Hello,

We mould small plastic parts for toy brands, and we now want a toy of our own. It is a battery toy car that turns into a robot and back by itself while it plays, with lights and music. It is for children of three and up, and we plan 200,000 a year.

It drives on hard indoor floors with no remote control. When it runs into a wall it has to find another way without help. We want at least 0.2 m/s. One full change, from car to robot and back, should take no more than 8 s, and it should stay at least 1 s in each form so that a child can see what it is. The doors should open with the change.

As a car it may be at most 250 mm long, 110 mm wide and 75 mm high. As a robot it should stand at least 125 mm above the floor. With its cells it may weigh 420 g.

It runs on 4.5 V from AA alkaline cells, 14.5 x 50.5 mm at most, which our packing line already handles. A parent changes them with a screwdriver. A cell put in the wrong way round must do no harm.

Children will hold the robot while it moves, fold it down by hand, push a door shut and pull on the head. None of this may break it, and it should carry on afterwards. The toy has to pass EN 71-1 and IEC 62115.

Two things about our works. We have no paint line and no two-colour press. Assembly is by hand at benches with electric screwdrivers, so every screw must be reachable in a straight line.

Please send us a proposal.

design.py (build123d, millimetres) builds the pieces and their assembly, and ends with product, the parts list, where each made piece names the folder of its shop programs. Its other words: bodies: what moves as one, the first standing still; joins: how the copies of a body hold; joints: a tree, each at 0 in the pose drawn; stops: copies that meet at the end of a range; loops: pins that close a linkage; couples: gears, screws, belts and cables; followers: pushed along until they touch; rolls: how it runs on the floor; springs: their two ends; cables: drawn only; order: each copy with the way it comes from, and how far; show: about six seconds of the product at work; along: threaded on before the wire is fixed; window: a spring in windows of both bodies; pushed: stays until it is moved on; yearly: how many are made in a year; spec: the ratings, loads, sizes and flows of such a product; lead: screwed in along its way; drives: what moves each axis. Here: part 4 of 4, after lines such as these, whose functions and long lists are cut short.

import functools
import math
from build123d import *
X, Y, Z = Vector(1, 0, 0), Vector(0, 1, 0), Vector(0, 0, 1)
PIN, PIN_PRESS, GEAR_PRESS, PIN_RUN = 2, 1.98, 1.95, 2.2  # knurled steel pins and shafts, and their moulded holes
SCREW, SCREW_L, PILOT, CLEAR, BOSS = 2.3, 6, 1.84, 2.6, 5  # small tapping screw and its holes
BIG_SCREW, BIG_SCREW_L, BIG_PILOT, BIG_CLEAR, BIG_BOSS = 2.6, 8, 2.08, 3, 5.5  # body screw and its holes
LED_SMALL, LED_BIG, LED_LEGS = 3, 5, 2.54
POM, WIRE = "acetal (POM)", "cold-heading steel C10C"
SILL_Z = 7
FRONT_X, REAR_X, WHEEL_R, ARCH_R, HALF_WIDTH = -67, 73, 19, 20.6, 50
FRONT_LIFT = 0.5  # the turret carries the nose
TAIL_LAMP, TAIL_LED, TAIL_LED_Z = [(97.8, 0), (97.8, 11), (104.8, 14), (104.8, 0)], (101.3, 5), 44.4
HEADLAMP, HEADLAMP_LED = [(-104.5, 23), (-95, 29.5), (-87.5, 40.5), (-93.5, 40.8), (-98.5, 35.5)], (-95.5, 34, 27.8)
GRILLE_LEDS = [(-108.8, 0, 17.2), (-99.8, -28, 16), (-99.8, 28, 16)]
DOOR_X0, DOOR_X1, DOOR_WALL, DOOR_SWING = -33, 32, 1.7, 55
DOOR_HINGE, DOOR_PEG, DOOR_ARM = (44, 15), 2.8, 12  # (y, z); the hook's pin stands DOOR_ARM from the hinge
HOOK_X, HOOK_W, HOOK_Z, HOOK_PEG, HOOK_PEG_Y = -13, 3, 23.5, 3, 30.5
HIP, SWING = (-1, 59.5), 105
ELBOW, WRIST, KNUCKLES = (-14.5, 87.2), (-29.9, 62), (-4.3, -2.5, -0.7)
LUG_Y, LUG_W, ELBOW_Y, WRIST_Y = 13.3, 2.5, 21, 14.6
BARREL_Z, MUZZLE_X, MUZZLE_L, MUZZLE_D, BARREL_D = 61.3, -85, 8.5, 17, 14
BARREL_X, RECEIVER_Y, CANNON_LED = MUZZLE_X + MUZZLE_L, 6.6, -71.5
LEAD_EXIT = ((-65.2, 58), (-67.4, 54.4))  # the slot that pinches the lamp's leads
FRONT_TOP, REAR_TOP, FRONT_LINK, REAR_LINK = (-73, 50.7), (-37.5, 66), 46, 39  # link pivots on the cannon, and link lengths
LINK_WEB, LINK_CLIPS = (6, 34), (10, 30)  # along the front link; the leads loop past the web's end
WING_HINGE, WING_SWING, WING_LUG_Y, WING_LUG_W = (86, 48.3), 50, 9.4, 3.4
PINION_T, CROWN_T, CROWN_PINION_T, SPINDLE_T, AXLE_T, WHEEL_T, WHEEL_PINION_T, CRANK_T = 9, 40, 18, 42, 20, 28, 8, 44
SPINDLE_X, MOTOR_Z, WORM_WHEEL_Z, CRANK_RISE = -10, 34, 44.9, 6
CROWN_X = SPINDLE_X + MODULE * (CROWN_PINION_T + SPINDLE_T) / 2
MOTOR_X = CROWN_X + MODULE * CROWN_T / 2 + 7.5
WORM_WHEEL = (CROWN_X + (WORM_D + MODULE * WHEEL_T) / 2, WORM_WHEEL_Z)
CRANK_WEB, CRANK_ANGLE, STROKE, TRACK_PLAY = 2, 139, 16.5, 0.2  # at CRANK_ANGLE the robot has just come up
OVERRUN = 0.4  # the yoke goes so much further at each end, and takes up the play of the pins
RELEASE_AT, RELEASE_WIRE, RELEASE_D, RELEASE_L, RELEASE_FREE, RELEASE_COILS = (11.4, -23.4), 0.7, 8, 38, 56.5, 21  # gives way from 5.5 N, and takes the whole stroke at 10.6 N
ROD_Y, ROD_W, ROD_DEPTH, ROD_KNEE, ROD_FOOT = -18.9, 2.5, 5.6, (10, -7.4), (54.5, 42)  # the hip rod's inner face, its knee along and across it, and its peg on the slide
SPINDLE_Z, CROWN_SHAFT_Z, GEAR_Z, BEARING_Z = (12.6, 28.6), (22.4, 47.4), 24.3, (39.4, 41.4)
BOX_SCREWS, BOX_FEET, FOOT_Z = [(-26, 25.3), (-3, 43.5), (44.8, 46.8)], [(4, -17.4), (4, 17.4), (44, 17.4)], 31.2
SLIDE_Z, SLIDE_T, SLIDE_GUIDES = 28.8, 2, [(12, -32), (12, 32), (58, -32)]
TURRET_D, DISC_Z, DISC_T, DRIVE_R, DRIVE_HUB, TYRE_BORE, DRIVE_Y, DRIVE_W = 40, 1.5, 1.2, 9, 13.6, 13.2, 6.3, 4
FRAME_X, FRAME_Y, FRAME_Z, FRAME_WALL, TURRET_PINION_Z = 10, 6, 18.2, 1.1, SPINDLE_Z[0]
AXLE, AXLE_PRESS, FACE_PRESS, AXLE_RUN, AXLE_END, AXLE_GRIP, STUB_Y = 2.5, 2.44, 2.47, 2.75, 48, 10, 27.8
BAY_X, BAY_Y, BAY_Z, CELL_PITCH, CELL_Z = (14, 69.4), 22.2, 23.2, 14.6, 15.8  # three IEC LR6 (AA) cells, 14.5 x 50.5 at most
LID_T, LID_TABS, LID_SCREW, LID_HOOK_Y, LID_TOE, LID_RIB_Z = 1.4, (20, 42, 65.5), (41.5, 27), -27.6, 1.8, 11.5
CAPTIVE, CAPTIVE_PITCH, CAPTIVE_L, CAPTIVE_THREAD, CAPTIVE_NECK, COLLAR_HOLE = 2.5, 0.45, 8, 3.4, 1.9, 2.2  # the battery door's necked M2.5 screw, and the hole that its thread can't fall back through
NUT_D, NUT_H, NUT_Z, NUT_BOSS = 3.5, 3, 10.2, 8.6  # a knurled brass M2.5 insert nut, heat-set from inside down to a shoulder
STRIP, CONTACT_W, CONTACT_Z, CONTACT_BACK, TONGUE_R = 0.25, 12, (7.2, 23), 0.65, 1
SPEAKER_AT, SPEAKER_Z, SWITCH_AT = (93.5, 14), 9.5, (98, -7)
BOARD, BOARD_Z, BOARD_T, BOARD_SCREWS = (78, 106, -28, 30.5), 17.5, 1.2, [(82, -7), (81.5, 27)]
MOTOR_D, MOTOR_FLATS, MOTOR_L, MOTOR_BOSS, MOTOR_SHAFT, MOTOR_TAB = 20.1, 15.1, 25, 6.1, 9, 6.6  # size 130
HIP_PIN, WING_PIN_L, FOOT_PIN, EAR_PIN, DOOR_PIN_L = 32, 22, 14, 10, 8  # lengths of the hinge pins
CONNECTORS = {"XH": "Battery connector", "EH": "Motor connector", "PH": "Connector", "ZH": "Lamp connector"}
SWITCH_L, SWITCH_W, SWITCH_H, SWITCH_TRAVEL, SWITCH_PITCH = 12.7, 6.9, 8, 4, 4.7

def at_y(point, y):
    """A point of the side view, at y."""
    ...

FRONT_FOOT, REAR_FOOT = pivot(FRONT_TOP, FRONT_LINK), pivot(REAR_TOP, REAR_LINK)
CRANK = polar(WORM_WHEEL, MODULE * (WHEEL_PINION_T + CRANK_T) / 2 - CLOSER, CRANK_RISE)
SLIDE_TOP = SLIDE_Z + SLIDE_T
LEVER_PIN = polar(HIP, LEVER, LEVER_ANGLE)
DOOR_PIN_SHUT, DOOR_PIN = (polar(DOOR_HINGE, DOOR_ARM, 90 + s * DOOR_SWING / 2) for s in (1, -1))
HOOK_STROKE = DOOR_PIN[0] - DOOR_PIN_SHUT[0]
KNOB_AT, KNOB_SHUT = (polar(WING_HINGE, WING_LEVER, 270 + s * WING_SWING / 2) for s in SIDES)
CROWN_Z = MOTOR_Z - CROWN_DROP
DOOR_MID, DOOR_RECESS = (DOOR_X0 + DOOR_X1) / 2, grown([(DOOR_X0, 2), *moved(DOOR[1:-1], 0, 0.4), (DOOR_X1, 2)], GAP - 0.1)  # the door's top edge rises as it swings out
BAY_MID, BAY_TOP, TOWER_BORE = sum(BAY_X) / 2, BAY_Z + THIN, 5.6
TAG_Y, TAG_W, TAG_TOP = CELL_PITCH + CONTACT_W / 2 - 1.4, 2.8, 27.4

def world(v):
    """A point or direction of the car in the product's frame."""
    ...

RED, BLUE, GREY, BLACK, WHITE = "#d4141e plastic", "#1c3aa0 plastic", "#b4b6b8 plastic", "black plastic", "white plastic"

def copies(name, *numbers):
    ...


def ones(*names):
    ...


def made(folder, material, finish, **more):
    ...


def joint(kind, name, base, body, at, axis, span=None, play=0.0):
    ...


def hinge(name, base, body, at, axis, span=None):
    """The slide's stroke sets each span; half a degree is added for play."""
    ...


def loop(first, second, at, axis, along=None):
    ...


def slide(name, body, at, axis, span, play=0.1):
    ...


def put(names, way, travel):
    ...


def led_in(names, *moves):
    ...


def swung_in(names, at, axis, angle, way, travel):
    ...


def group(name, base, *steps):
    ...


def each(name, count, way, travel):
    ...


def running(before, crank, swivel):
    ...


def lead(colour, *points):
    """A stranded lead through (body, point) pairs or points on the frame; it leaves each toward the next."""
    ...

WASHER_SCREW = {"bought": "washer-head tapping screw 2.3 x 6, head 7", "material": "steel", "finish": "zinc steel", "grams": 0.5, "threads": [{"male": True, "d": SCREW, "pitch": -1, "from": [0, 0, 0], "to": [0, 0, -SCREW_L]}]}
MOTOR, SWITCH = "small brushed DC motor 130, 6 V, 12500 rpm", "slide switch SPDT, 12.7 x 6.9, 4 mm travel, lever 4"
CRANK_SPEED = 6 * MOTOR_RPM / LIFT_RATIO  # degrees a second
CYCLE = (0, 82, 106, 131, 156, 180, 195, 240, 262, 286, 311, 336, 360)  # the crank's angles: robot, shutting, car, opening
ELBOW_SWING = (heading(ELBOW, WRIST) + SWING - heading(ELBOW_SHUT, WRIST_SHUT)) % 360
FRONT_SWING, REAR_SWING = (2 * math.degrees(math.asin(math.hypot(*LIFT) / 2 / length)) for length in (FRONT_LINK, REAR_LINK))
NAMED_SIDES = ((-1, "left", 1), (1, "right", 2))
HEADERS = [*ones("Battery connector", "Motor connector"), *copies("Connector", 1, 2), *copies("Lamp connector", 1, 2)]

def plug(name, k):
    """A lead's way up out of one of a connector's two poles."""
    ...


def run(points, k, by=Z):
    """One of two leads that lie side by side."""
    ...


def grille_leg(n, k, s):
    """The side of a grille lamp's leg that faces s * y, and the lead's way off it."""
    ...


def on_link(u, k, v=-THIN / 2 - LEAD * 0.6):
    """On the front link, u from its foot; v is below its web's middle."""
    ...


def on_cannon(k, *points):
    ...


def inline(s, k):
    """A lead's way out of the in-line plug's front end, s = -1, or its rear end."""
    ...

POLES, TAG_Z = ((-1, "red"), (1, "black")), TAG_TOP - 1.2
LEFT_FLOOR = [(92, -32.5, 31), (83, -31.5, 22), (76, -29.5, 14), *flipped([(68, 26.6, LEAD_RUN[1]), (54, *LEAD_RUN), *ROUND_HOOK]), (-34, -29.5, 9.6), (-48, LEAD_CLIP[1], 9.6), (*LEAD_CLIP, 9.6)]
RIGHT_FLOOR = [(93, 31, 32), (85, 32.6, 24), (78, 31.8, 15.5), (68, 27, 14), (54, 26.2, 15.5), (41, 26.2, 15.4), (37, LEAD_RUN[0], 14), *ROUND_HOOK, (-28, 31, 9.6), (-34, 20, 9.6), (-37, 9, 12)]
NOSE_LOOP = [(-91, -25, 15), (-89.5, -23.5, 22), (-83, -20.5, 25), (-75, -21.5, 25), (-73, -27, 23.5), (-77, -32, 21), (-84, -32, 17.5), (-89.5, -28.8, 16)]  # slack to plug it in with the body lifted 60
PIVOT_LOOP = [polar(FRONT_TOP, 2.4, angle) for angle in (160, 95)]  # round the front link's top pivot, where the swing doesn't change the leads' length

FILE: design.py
TAIL_LOOP = [(101, 11, 32), (99, 18, 35.5), (94, 26, 39), (85, 28, 41), (79, 21, 41.5), (83, 13, 39), (92, 9.5, 36.5), (99, 6.5, 36.5)]  # slack to plug it in with the body lifted
# Supply: three AA cells in series, 4.5 V; 0.35 A running and 0.9 A at stall, through a 0.75 A resettable fuse and the slide switch, the only stop. No cell makes contact the wrong way round.
# The switched rail feeds the motor (0.2 A running, 0.75 A at stall) through a 0.3 A resettable fuse of its own, which trips at 0.6 A, and the sound chip through a diode and a reservoir.
# The chip switches the speaker, the five front lamps, the cannon's lamp and the tail lamp on the rail through a transistor each; the tunes and the flashing are its firmware.
# Each load has a pair of leads and a keyed plug, and the front lamps a second one in the nose; no lead enters the turret.
# Battery and motor have a series of plug each. The speaker shares one with the front lamps (15 and 20 ohm in series), and the two single lamps another (160 ohm each), so no swap that fits does harm.
CABLES = [
    lead("red", *plug("battery", -1), (84, -21.5, 30), (79.5, -20.5, 27), (75, -TAG_Y, TAG_Z), (BAY_X[1] - CONTACT_BACK, -TAG_Y, TAG_Z)),
    lead("black", *plug("battery", 1), (87, -19.5, 31), (83.5, -17.5, 27.5), (80.5, -14, 23), (79, -4, 22.8), (77, 6, 25), (72, 17, 25.4), (58, 21.3, 25.3), (36, 21.3, 25.3), (20, TAG_Y, TAG_Z), (BAY_X[0] + CONTACT_BACK + STRIP, TAG_Y, TAG_Z)),
    *[wire for k, colour in POLES for wire in (
        lead(dict(POLES)[-k], *plug("motor", -k), (84 - k, 7.5, MOTOR_Z - 0.5 - k * 0.8), (68, 4 + k * 3, MOTOR_Z + 0.5), (55, k * MOTOR_TAB, MOTOR_Z), (MOTOR_X + MOTOR_L + 3, k * MOTOR_TAB, MOTOR_Z)),
        lead(colour, *plug("speaker", k), *run([(84.5, 15.5, 31.5), (79.5, 14, 26), (76.3, 14, 20.5), (77, 14, 15.5)], k, Y * 2), (81, 14 + k * 1.3, SPEAKER_Z + 4.1), (84, 14 + k * 1.3, SPEAKER_Z + 4.1)),
        lead(colour, *plug("tail lamp", k), *run(TAIL_LOOP, k), (TAIL_LED[0], TAIL_LED[1] + k * LED_LEGS / 2, TAIL_LED_Z - 5), (TAIL_LED[0], TAIL_LED[1] + k * LED_LEGS / 2, TAIL_LED_Z - 3)),
        lead(colour, *plug("front lamps", k), *run([(98, -27, 32.5), *LEFT_FLOOR], k), *inline(1, k)[::-1]),
        lead(colour, *inline(-1, k), *run(NOSE_LOOP[:2], k, Y), *run(NOSE_LOOP[2:], k), *[(GRILLE_LEDS[1][0] + out, GRILLE_LEDS[1][1], GRILLE_LEDS[1][2] + k * LED_LEGS / 2) for out in (5, 3)]),
        *[lead(colour, *grille_leg(n, k, -s), (-101.8, s * 21, 16.4 + k * LED_LEGS / 2), *grille_leg(0, k, s)[::-1]) for s, _, n in NAMED_SIDES],
        *[lead(colour, *grille_leg(n, k, s), *[(HEADLAMP_LED[0], s * (HEADLAMP_LED[1] - k * LED_LEGS / 2), HEADLAMP_LED[2] - below) for below in (5, 3)]) for s, _, n in NAMED_SIDES],
        lead(colour, *plug("cannon lamp", k), *run([(98, 26.5, 32), *RIGHT_FLOOR], k), *run([(-41, 2, 16.5)], k, Y), *[on_link(u, k) for u in (LINK_WEB[0] + 1, *LINK_CLIPS, LINK_WEB[1])],
             on_link(FRONT_LINK - 5, k, 1.2), on_link(FRONT_LINK, k, 2.4), *on_cannon(k, *PIVOT_LOOP, (-69.4, 52.9), *LEAD_EXIT[::-1], (-65.6, BARREL_Z + k * LED_LEGS / 2 - 0.5)), ("cannon", (CANNON_LED + 3, 0, BARREL_Z + k * LED_LEGS / 2))),
    )],
]

product = {
    "name": "Transforming robot toy car",
    "yearly": 200000,
    "pieces": {
        "Chassis": made("chassis", "ABS", "#5a6064 plastic"), "Body": made("body", "ABS", RED), "Sill": made("sill", "ABS", RED),
        "Left door": made("left_door", "ABS", RED), "Right door": made("right_door", "ABS", RED),
        "Left window": made("left_window", "ABS", BLACK), "Right window": made("right_window", "ABS", BLACK),
        "Left corner pane": made("left_corner_pane", "ABS", BLACK), "Right corner pane": made("right_corner_pane", "ABS", BLACK),
        "Door hook": made("door_hook", POM, WHITE), "Wing": made("wing", "ABS", RED), "Rear window": made("rear_window", "ABS", BLACK),
        "Tail lens": made("tail_lens", "PC", "clear"), "Grille lens": made("grille_lens", "PC", "#7fd0f5 plastic"),
        "Left headlamp lens": made("left_headlamp", "PC", "#7fd0f5 plastic"), "Right headlamp lens": made("right_headlamp", "PC", "#7fd0f5 plastic"),
        "Road wheel": made("road_wheel", "PP", BLACK), "Wheel face": made("wheel_face", "ABS", GREY),
        "Wrist pin": made("wrist_pin", WIRE, "zinc steel"), "Elbow pin": made("elbow_pin", WIRE, "zinc steel"),
        "Stub axle": made("stub_axle", WIRE, "zinc steel"), "Rear axle": made("rear_axle", WIRE, "zinc steel"),
        "Robot back": made("back", "ABS", RED), "Windscreen": made("windscreen", "ABS", BLACK), "Torso": made("torso", "ABS", BLUE),
        "Chest plate": made("chest_plate", "ABS", "#f0402c plastic"), "Head": made("head", "ABS", BLUE),
        "Left forearm": made("left_forearm", "ABS", BLUE), "Right forearm": made("right_forearm", "ABS", BLUE),
        "Left cannon half": made("left_cannon_half", "ABS", GREY), "Right cannon half": made("right_cannon_half", "ABS", GREY),
        "Muzzle": made("muzzle", "PC", "#eef07a plastic"), "Hood": made("hood", "ABS", RED),
        "Front link": made("front_link", POM, BLACK), "Rear link": made("rear_link", POM, BLACK),
        "Left gearbox half": made("left_gearbox_half", "ABS", BLACK), "Right gearbox half": made("right_gearbox_half", "ABS", BLACK),
        "Pinion": made("pinion", POM, WHITE), "Crown gear": made("crown_gear", POM, WHITE), "Worm": made("worm", POM, WHITE),
        "Spindle gear": made("spindle_gear", POM, WHITE), "Worm wheel": made("worm_wheel", POM, WHITE), "Crank gear": made("crank_gear", POM, WHITE),
        "Crown shaft": made("crown_shaft", WIRE, "zinc steel"), "Spindle": made("spindle", WIRE, "zinc steel"), "Drive axle": made("drive_axle", WIRE, "zinc steel"),
        "Crank": made("crank", POM, WHITE), "Clutch disc": made("clutch_disc", POM, WHITE), "Clutch spring": made("clutch_spring", "spring steel", "steel"),
        "Hip rod": made("hip_rod", POM, BLACK), "Yoke": made("yoke", POM, BLACK), "Release spring": made("release_spring", "spring steel", "steel"), "Cam slide": made("cam_slide", POM, WHITE),
        "Turret frame": made("turret_frame", POM, BLACK), "Turret disc": made("turret_disc", "ABS", BLACK), "Axle gear": made("axle_gear", POM, WHITE),
        "Drive wheel": made("drive_wheel", POM, BLACK), "Drive tyre": made("drive_tyre", "TPE", "black rubber"),
        "Battery door": made("battery_door", "ABS", "#5a6064 plastic"),
        "Plus contact": made("plus_contact", "spring steel", "nickel", flexible=True), "Minus contact": made("minus_contact", "spring steel", "nickel", flexible=True),
        "Front bridge contact": made("front_bridge", "spring steel", "nickel", flexible=True), "Rear bridge contact": made("rear_bridge", "spring steel", "nickel", flexible=True),
        "Sound board": made("sound_board", "FR4", "green"),
        "Motor": {"bought": MOTOR, "material": "steel", "finish": "zinc steel", "grams": 16.6},
        "Motor shaft": {"bought": MOTOR, "material": "steel", "finish": "steel", "grams": 0.27},
        "Slide switch": {"bought": SWITCH, "material": "zinc steel", "finish": "zinc steel", "grams": 1.54},
        "Switch lever": {"bought": SWITCH, "material": "pom", "finish": BLACK, "grams": 0.3},
        "Speaker": {"bought": "Mylar-cone toy speaker 28 x 5, 8 ohm, 0.5 W", "material": "zinc steel", "finish": "zinc steel", "grams": 5.5},
        **{CONNECTORS[series]: {"bought": f"JST {series} two-way header with plug, {amperes} A", "material": "PA6", "finish": WHITE, "grams": grams} for series, amperes, grams in (("XH", 3, 0.4), ("EH", 3, 0.3), ("PH", 2, 0.2), ("ZH", 1, 0.1))},
        "In-line plug": {"bought": "two-way in-line plug and socket, 2 mm pitch, 2 A", "material": "PA6", "finish": WHITE, "grams": 0.4},
        "Cell": {"bought": "CELL AA", "grams": 23},
        "Blue LED": {"bought": "LED 3 mm blue, 20 mA", "material": "epoxy", "finish": "#40b0ff plastic", "grams": 0.1},
        "Green LED": {"bought": "LED 3 mm green, 20 mA", "material": "epoxy", "finish": "#50e060 plastic", "grams": 0.1},
        "Yellow LED": {"bought": "LED 5 mm yellow, 20 mA", "material": "epoxy", "finish": "#ffe840 plastic", "grams": 0.3},
        **{name: {"bought": f"knurled hinge pin {PIN} x {length}", "material": "steel", "finish": "zinc steel"} for name, length in (("Hip pin", HIP_PIN), ("Link pin", FOOT_PIN), ("Rear link pin", EAR_PIN), ("Door pin", DOOR_PIN_L))},
        "Wing pin": {"bought": f"plain hinge pin {PIN} x {WING_PIN_L}", "material": "steel", "finish": "zinc steel"},
        "Battery door screw": {"bought": f"captive pan-head screw M{CAPTIVE} x {CAPTIVE_L}, necked", "material": "steel", "finish": "zinc steel", "grams": 0.5,
                               "threads": [{"male": True, "d": CAPTIVE, "pitch": CAPTIVE_PITCH, "from": [0, 0, CAPTIVE_THREAD - CAPTIVE_L], "to": [0, 0, -CAPTIVE_L]}]},
        "Battery door nut": {"bought": f"INSERT M{CAPTIVE}x{NUT_H}"},
        "Body screw": {"bought": f"TAPPING {BIG_SCREW}x{BIG_SCREW_L}"},
        **{f"{name} screw": {"bought": f"TAPPING {SCREW}x{SCREW_L}"} for name in ("Gearbox", "Robot", "Cannon", "Board", "Lens")},
        **{f"{name} screw": WASHER_SCREW for name in ("Foot", "Guide", "Pivot", "Clutch")},
    },
    "bodies": {
        "frame": ones("Chassis", "Body"),
        "rotor": ones("Motor shaft", "Pinion"), "crown": ones("Crown gear", "Crown shaft", "Worm"), "spindle": [*ones("Spindle", "Spindle gear"), "Pinion-2"], "worm wheel": ones("Worm wheel"),
        "crank": ones("Crank", "Crank gear", "Clutch disc", "Clutch spring", "Clutch screw"),
        "hip rod": ones("Hip rod"), "yoke": ones("Yoke", "Release spring"), "cam slide": ["Cam slide-1", "Pivot screw-2"],
        "robot": [*ones("Robot back", "Windscreen", "Torso", "Chest plate", "Head", "Hip pin", "Pivot screw"), *copies("Robot screw", 1, 2, 3, 4)],
        **{f"{name} forearm": [f"{name.title()} forearm-1", f"Elbow pin-{n}"] for _, name, n in NAMED_SIDES},
        "cannon": [*ones("Left cannon half", "Right cannon half", "Muzzle", "Hood", "Yellow LED"), *copies("Cannon screw", 1, 2), *copies("Wrist pin", 1, 2)],
        "front link": ones("Front link"), "rear link": ones("Rear link"), "wing": ones("Wing"),
        **{f"{name} door": [*ones(f"{name.title()} door", f"{name.title()} window"), f"Door pin-{n}"] for _, name, n in NAMED_SIDES},
        **{f"{name} hook": [f"Door hook-{n}"] for _, name, n in NAMED_SIDES},
        "turret": ones("Turret frame", "Turret disc"),
        "drive axle": [*ones("Drive axle", "Axle gear"), *copies("Drive wheel", 1, 2), *copies("Drive tyre", 1, 2)],
        **{f"{name} front wheel": [f"{piece}-{n}" for piece in ("Road wheel", "Wheel face", "Stub axle")] for _, name, n in NAMED_SIDES},
        "rear axle": ["Rear axle-1", *copies("Road wheel", 3, 4), *copies("Wheel face", 3, 4)],
        "switch lever": ones("Switch lever"),
    },
    "joins": [
        *[[f"{a}-1", f"{b}-1", "press"] for a, b in (("Pinion", "Motor shaft"), ("Crown gear", "Crown shaft"), ("Worm", "Crown shaft"), ("Spindle gear", "Spindle"), ("Axle gear", "Drive axle"),
                                                    ("Hip pin", "Torso"), ("Link pin", "Chassis"), ("Rear link pin", "Left gearbox half"), ("Battery door nut", "Chassis"))],
        ["Pinion-2", "Spindle-1", "press"],
        *[[f"Blue LED-{n}", "Grille lens-1", "glue"] for n in (1, 2, 3)],
        *[join for _, name, n in NAMED_SIDES for join in (
            *[[f"{piece}-{k}", axle, "press"] for piece in ("Road wheel", "Wheel face") for k, axle in ((n, f"Stub axle-{n}"), (n + 2, "Rear axle-1"))],
            [f"Drive wheel-{n}", "Drive axle-1", "press"], [f"Drive tyre-{n}", f"Drive wheel-{n}", "press"],
            [f"Sill-{n}", "Chassis-1", "press"], [f"Wrist pin-{n}", f"{name.title()} cannon half-1", "press"], [f"Door pin-{n}", f"{name.title()} door-1", "press"], [f"Blue LED-{n + 3}", f"{name.title()} headlamp lens-1", "glue"],
            [f"Elbow pin-{n}", f"{name.title()} forearm-1", "press"], [f"{name.title()} window-1", f"{name.title()} door-1", "glue"], [f"{name.title()} headlamp lens-1", "Body-1", "glue"])],
        *[[f"{a}-1", f"{b}-1", "glue"] for a, b in (("Windscreen", "Robot back"), ("Chest plate", "Torso"), ("Green LED", "Tail lens"), ("Rear window", "Body"), ("Left corner pane", "Body"), ("Right corner pane", "Body"), ("Grille lens", "Body"), ("Speaker", "Chassis"), ("In-line plug", "Chassis"))],
        ["Turret disc-1", "Turret frame-1", "snap"],
        *[[name, "Sound board-1", "solder"] for name in ("Slide switch-1", *HEADERS)],
    ],
    "joints": [
        hinge("crank", "frame", "crank", at_y(CRANK, 0), Y),
        hinge("worm wheel", "frame", "worm wheel", at_y(WORM_WHEEL, 0), Y),
        hinge("crown", "frame", "crown", (CROWN_X, 0, CROWN_Z), Z),
        hinge("motor", "frame", "rotor", (MOTOR_X, 0, MOTOR_Z), X),
        hinge("spindle", "frame", "spindle", (SPINDLE_X, 0, GEAR_Z), Z),
        hinge("turret swivel", "spindle", "turret", (SPINDLE_X, 0, FRAME_Z), Z),
        hinge("drive axle", "turret", "drive axle", (SPINDLE_X, 0, DRIVE_R), -Y),
        joint("hinge", "hip", "frame", "robot", at_y(HIP, 0), Y, (-SWING, 0)),
        slide("yoke", "yoke", (*SLIDE_GUIDES[0], SLIDE_TOP + 1), X, (-OVERRUN, STROKE + OVERRUN)),
        slide("cam slide", "cam slide", (*SLIDE_GUIDES[0], SLIDE_Z + 1), X, (0, STROKE)),  # the release spring carries it with the yoke, unless a hand holds or moves the robot
        hinge("hip rod", "cam slide", "hip rod", at_y(ROD_FOOT, ROD_Y - 1), Y),
        *[hinge(f"{name} elbow", "robot", f"{name} forearm", at_y(ELBOW, s * (ELBOW_Y - 1)), Y, (0, ELBOW_SWING)) for s, name, _ in NAMED_SIDES],
        hinge("front link", "frame", "front link", at_y(FRONT_FOOT, 0), Y, (-FRONT_SWING, 0)),
        hinge("cannon", "front link", "cannon", at_y(FRONT_TOP, 0), Y, (0, FRONT_SWING)),
        hinge("rear link", "frame", "rear link", at_y(REAR_FOOT, 0), Y, (-REAR_SWING, 0)),
        hinge("wing", "frame", "wing", at_y(WING_HINGE, 0), Y, (-WING_SWING, 0)),
        *[slide(f"{name} hook", f"{name} hook", (HOOK_X, s * HOOK_PEG_Y, HOOK_Z + 1.5), Y * s, (-HOOK_STROKE, 0), 0) for s, name, _ in NAMED_SIDES],
        *[hinge(f"{name} door", "frame", f"{name} door", (DOOR_MID, s * DOOR_HINGE[0], DOOR_HINGE[1]), X * -s, (-DOOR_SWING, 0)) for s, name, _ in NAMED_SIDES],
        *[hinge(f"{name} front wheel", "frame", f"{name} front wheel", (FRONT_X, s * STUB_Y, WHEEL_R + FRONT_LIFT), -Y) for s, name, _ in NAMED_SIDES],
        hinge("rear axle", "frame", "rear axle", (REAR_X, 0, WHEEL_R), -Y),
        slide("switch", "switch lever", (*SWITCH_AT, BOARD_Z - SWITCH_H), X, (0, SWITCH_TRAVEL), 0),
    ],
    "loops": [
        loop("hip rod", "robot", at_y(LEVER_PIN, ROD_Y - 1), Y),
        loop("rear link", "cannon", at_y(REAR_TOP, 0), Y),
        loop("cam slide", "wing", at_y(KNOB_AT, -WING_LUG_Y), Y, Z),
        *[pin for s, name, _ in NAMED_SIDES for pin in (
            loop(f"{name} forearm", "cannon", at_y(WRIST, s * (WRIST_Y + 1)), Y),
            loop("cam slide", f"{name} hook", (HOOK_X, s * HOOK_PEG_Y, SLIDE_Z + 1), Z, Vector(STROKE, s * HOOK_STROKE).normalized()),
            loop(f"{name} hook", f"{name} door", (HOOK_X, s * DOOR_PIN[0], DOOR_PIN[1]), X, Z))],
    ],
    "followers": [{"joint": "yoke", "between": ones("Yoke", "Crank"), "pushed": True}],
    "springs": [{"copy": "Release spring-1", "from": ["yoke", world((*RELEASE_AT, SLIDE_TOP))], "to": ["cam slide", world((RELEASE_AT[0] + RELEASE_L, RELEASE_AT[1], SLIDE_TOP))], "window": True}],
    "stops": [
        {"joint": "hip", "at": 0, "between": ones("Torso", "Left gearbox half")}, {"joint": "hip", "at": -SWING, "between": ones("Robot back", "Body")},
        *[{"joint": f"{name} hook", "at": 0, "between": [f"Door hook-{n}", "Chassis-1"]} for _, name, n in NAMED_SIDES],
    ],
    "couples": [
        {"follows": "worm wheel", "drive": "crank", "ratio": -CRANK_T / WHEEL_PINION_T, "between": ones("Worm wheel", "Crank gear")},
        {"follows": "crown", "drive": "worm wheel", "ratio": -WHEEL_T, "between": ones("Worm", "Worm wheel")},
        {"follows": "motor", "drive": "crown", "ratio": CROWN_T / PINION_T, "between": ones("Pinion", "Crown gear")},
        {"follows": "spindle", "drive": "crown", "ratio": -CROWN_PINION_T / SPINDLE_T, "between": ones("Spindle gear", "Crown gear")},
        {"follows": "drive axle", "drive": "turret swivel", "ratio": -PINION_T / AXLE_T, "between": ["Axle gear-1", "Pinion-2"]},
    ],
    "drives": [
        {"joint": "crank", "by": ones("Motor", "Motor shaft"), "rated": 0.035, "peak": 0.1, "speed": round(CRANK_SPEED), "brake": False},  # the clutch sets the peak, and the worm holds
    ],
    # the front wheels hang just clear of the floor, and steady the car when it leans
    "rolls": {"along": world(-X), "driven_by": "drive axle", "wheels": [["drive axle", "Drive tyre-1", "Drive tyre-2"], ["rear axle", "Road wheel-3", "Road wheel-4"]]},
    "cables": CABLES,
    # gears, clutch and tracks are greased as they go in; leads are soldered before their piece is fitted, and plugged in before the body is down; neither is a step here
    "order": [
        group("turret axle", "Drive axle", put("Axle gear", Y, 12), *[step for s, _, n in NAMED_SIDES for step in (put(f"Drive wheel-{n}", Y * s, 8), put(f"Drive tyre-{n}", Y * s, 6))]),
        group("crown", "Crown shaft", put("Crown gear", -Z, 20), put("Worm", Z, 10)),
        group("spindle", "Spindle", put("Spindle gear", Z, 8)),
        group("motor", ones("Motor", "Motor shaft"), put("Pinion-1", -X, 8)),
        group("gear train", "@crown", put("@spindle", -Z, 10), put("@motor", X, 6)),
        group("gearbox", "Left gearbox half", put("Crank", -Y, 35), put("@gear train", Y, 25), put("Worm wheel", Y, 12), put("Clutch spring", Y, 22),
              put("Clutch disc", Y, 14), put("Crank gear", Y, 12), put("Right gearbox half", Y, 22), each("Gearbox screw", 3, Y, 20), put("Clutch screw", Y, 10)),
        group("board", "Sound board", put(ones("Slide switch", "Switch lever"), -Z, 8), put(HEADERS, Z, 5)),
        *[group(f"{name} door", f"{name.title()} door", put(f"{name.title()} window", Z.rotate(Axis.X, -s * (DOOR_SWING + 70)), 8)) for s, name, _ in NAMED_SIDES],
        # a spacer between their heads backs the elbow pins while the forearms are pressed on from outside
        group("torso", "Torso", put("Chest plate", -X, 6), *[put(f"Elbow pin-{n}", Y * -s, 8) for s, _, n in NAMED_SIDES], *[put(f"{name.title()} forearm", Y * s, 10) for s, name, _ in NAMED_SIDES]),
        group("cannon", "Left cannon half", put(ones("Front link", "Rear link"), Y, 20), put(ones("Muzzle", "Yellow LED"), Y, 15), put("Hood", Y, 25), put("Right cannon half", Y, 20),
              *[put(f"Cannon screw-{n}", Y * s, 15) for s, _, n in NAMED_SIDES]),
        *[group(f"{name} headlamp", f"{name.title()} headlamp lens", put(f"Blue LED-{n + 3}", -Z, 8)) for _, name, n in NAMED_SIDES],
        group("grille", "Grille lens", each("Blue LED", 3, X, 8)),
        group("tail lamp", "Tail lens", put("Green LED", -Z, 8)),
        group("body", "Body", put(ones("Rear window", "Left corner pane", "Right corner pane"), Z, 6), put("@left headlamp", -Z, 45), put("@right headlamp", -Z, 45), led_in("@grille", X * 4, Z * -25), put("Wing", Z, 30),
              led_in("Wing pin", Y * (WING_PIN_L + 1), Z * -50), put("@tail lamp", -Z, 55), put("Lens screw", -Z, 50)),
        {"put": ["Chassis-1"]},
        put(ones("Plus contact", "Minus contact", "Front bridge contact", "Rear bridge contact"), -Z, 25), put(ones("Battery door nut", "Speaker", "In-line plug"), Z, 25), put("@board", Z, 35), each("Board screw", 2, Z, 30),
        each("Sill", 2, Z, 10), each("Door hook", 2, Z, 15), put("Cam slide", Z, 20), put("@gearbox", Z, 40), each("Foot screw", len(BOX_FEET), Z, 40),
        put("Release spring", Z, 15), led_in("Yoke", Z * (RELEASE_D / 2 + 0.3), Y * -3.2, Z * 30), each("Guide screw", len(SLIDE_GUIDES), Z, 15),
        put("Turret frame", -Z, 25), put("Pinion-2", -Z, 20), put("@turret axle", -Z, 22), put("Turret disc", -Z, 22),
        *[step for s, name, n in NAMED_SIDES for step in (led_in(f"@{name} door", Y * s * 1.8, (Y * s + Z) * 1.5, Y * s * 20), put(f"Door pin-{n}", -X, 12))],
        *[led_in(f"Stub axle-{n}", Y * -s * 21, Z * 30) for s, _, n in NAMED_SIDES], put("Rear axle", -Y, 100),
        put("@cannon", Z, 30), put("Link pin", -Y, 16), put("Rear link pin", -Y, 12),
        *[put(copies(piece, n, n + 2), Y * s, 15) for piece in ("Road wheel", "Wheel face") for s, _, n in NAMED_SIDES],
        put("@torso", Z, 30), put("Hip pin", Y, 35), *[put(f"Wrist pin-{n}", Y * s, 14) for s, _, n in NAMED_SIDES],
        put("Hip rod", -Y, 10), each("Pivot screw", 2, -Y, 10),
        led_in("Robot back", X * 2, Z * 14, X * 20), put("Head", -X, 14), each("Robot screw", 4, X, 18), put("Windscreen", X, 10),
        put("@body", Z, 145), each("Body screw", 6, -Z, 45),
        *[put(f"Cell-{n}", -Z, 20) for n in (1, 2, 3)], swung_in("Battery door", (BAY_MID, LID_HOOK_Y, SILL_Z - LID_T), -X, 30, -Z, 10), put("Battery door screw", -Z, 10) | {"lead": CAPTIVE_PITCH, "at": world((*LID_SCREW, SILL_Z))},
    ],
    "show": [{"light": True, "seconds": 0.3}, *[running(a, b, 360 * (b >= 240)) for a, b in zip(CYCLE, CYCLE[1:])]],
    "spec": {"size": [None, 228, None], "grams": 375, "volts": 4.5},
}
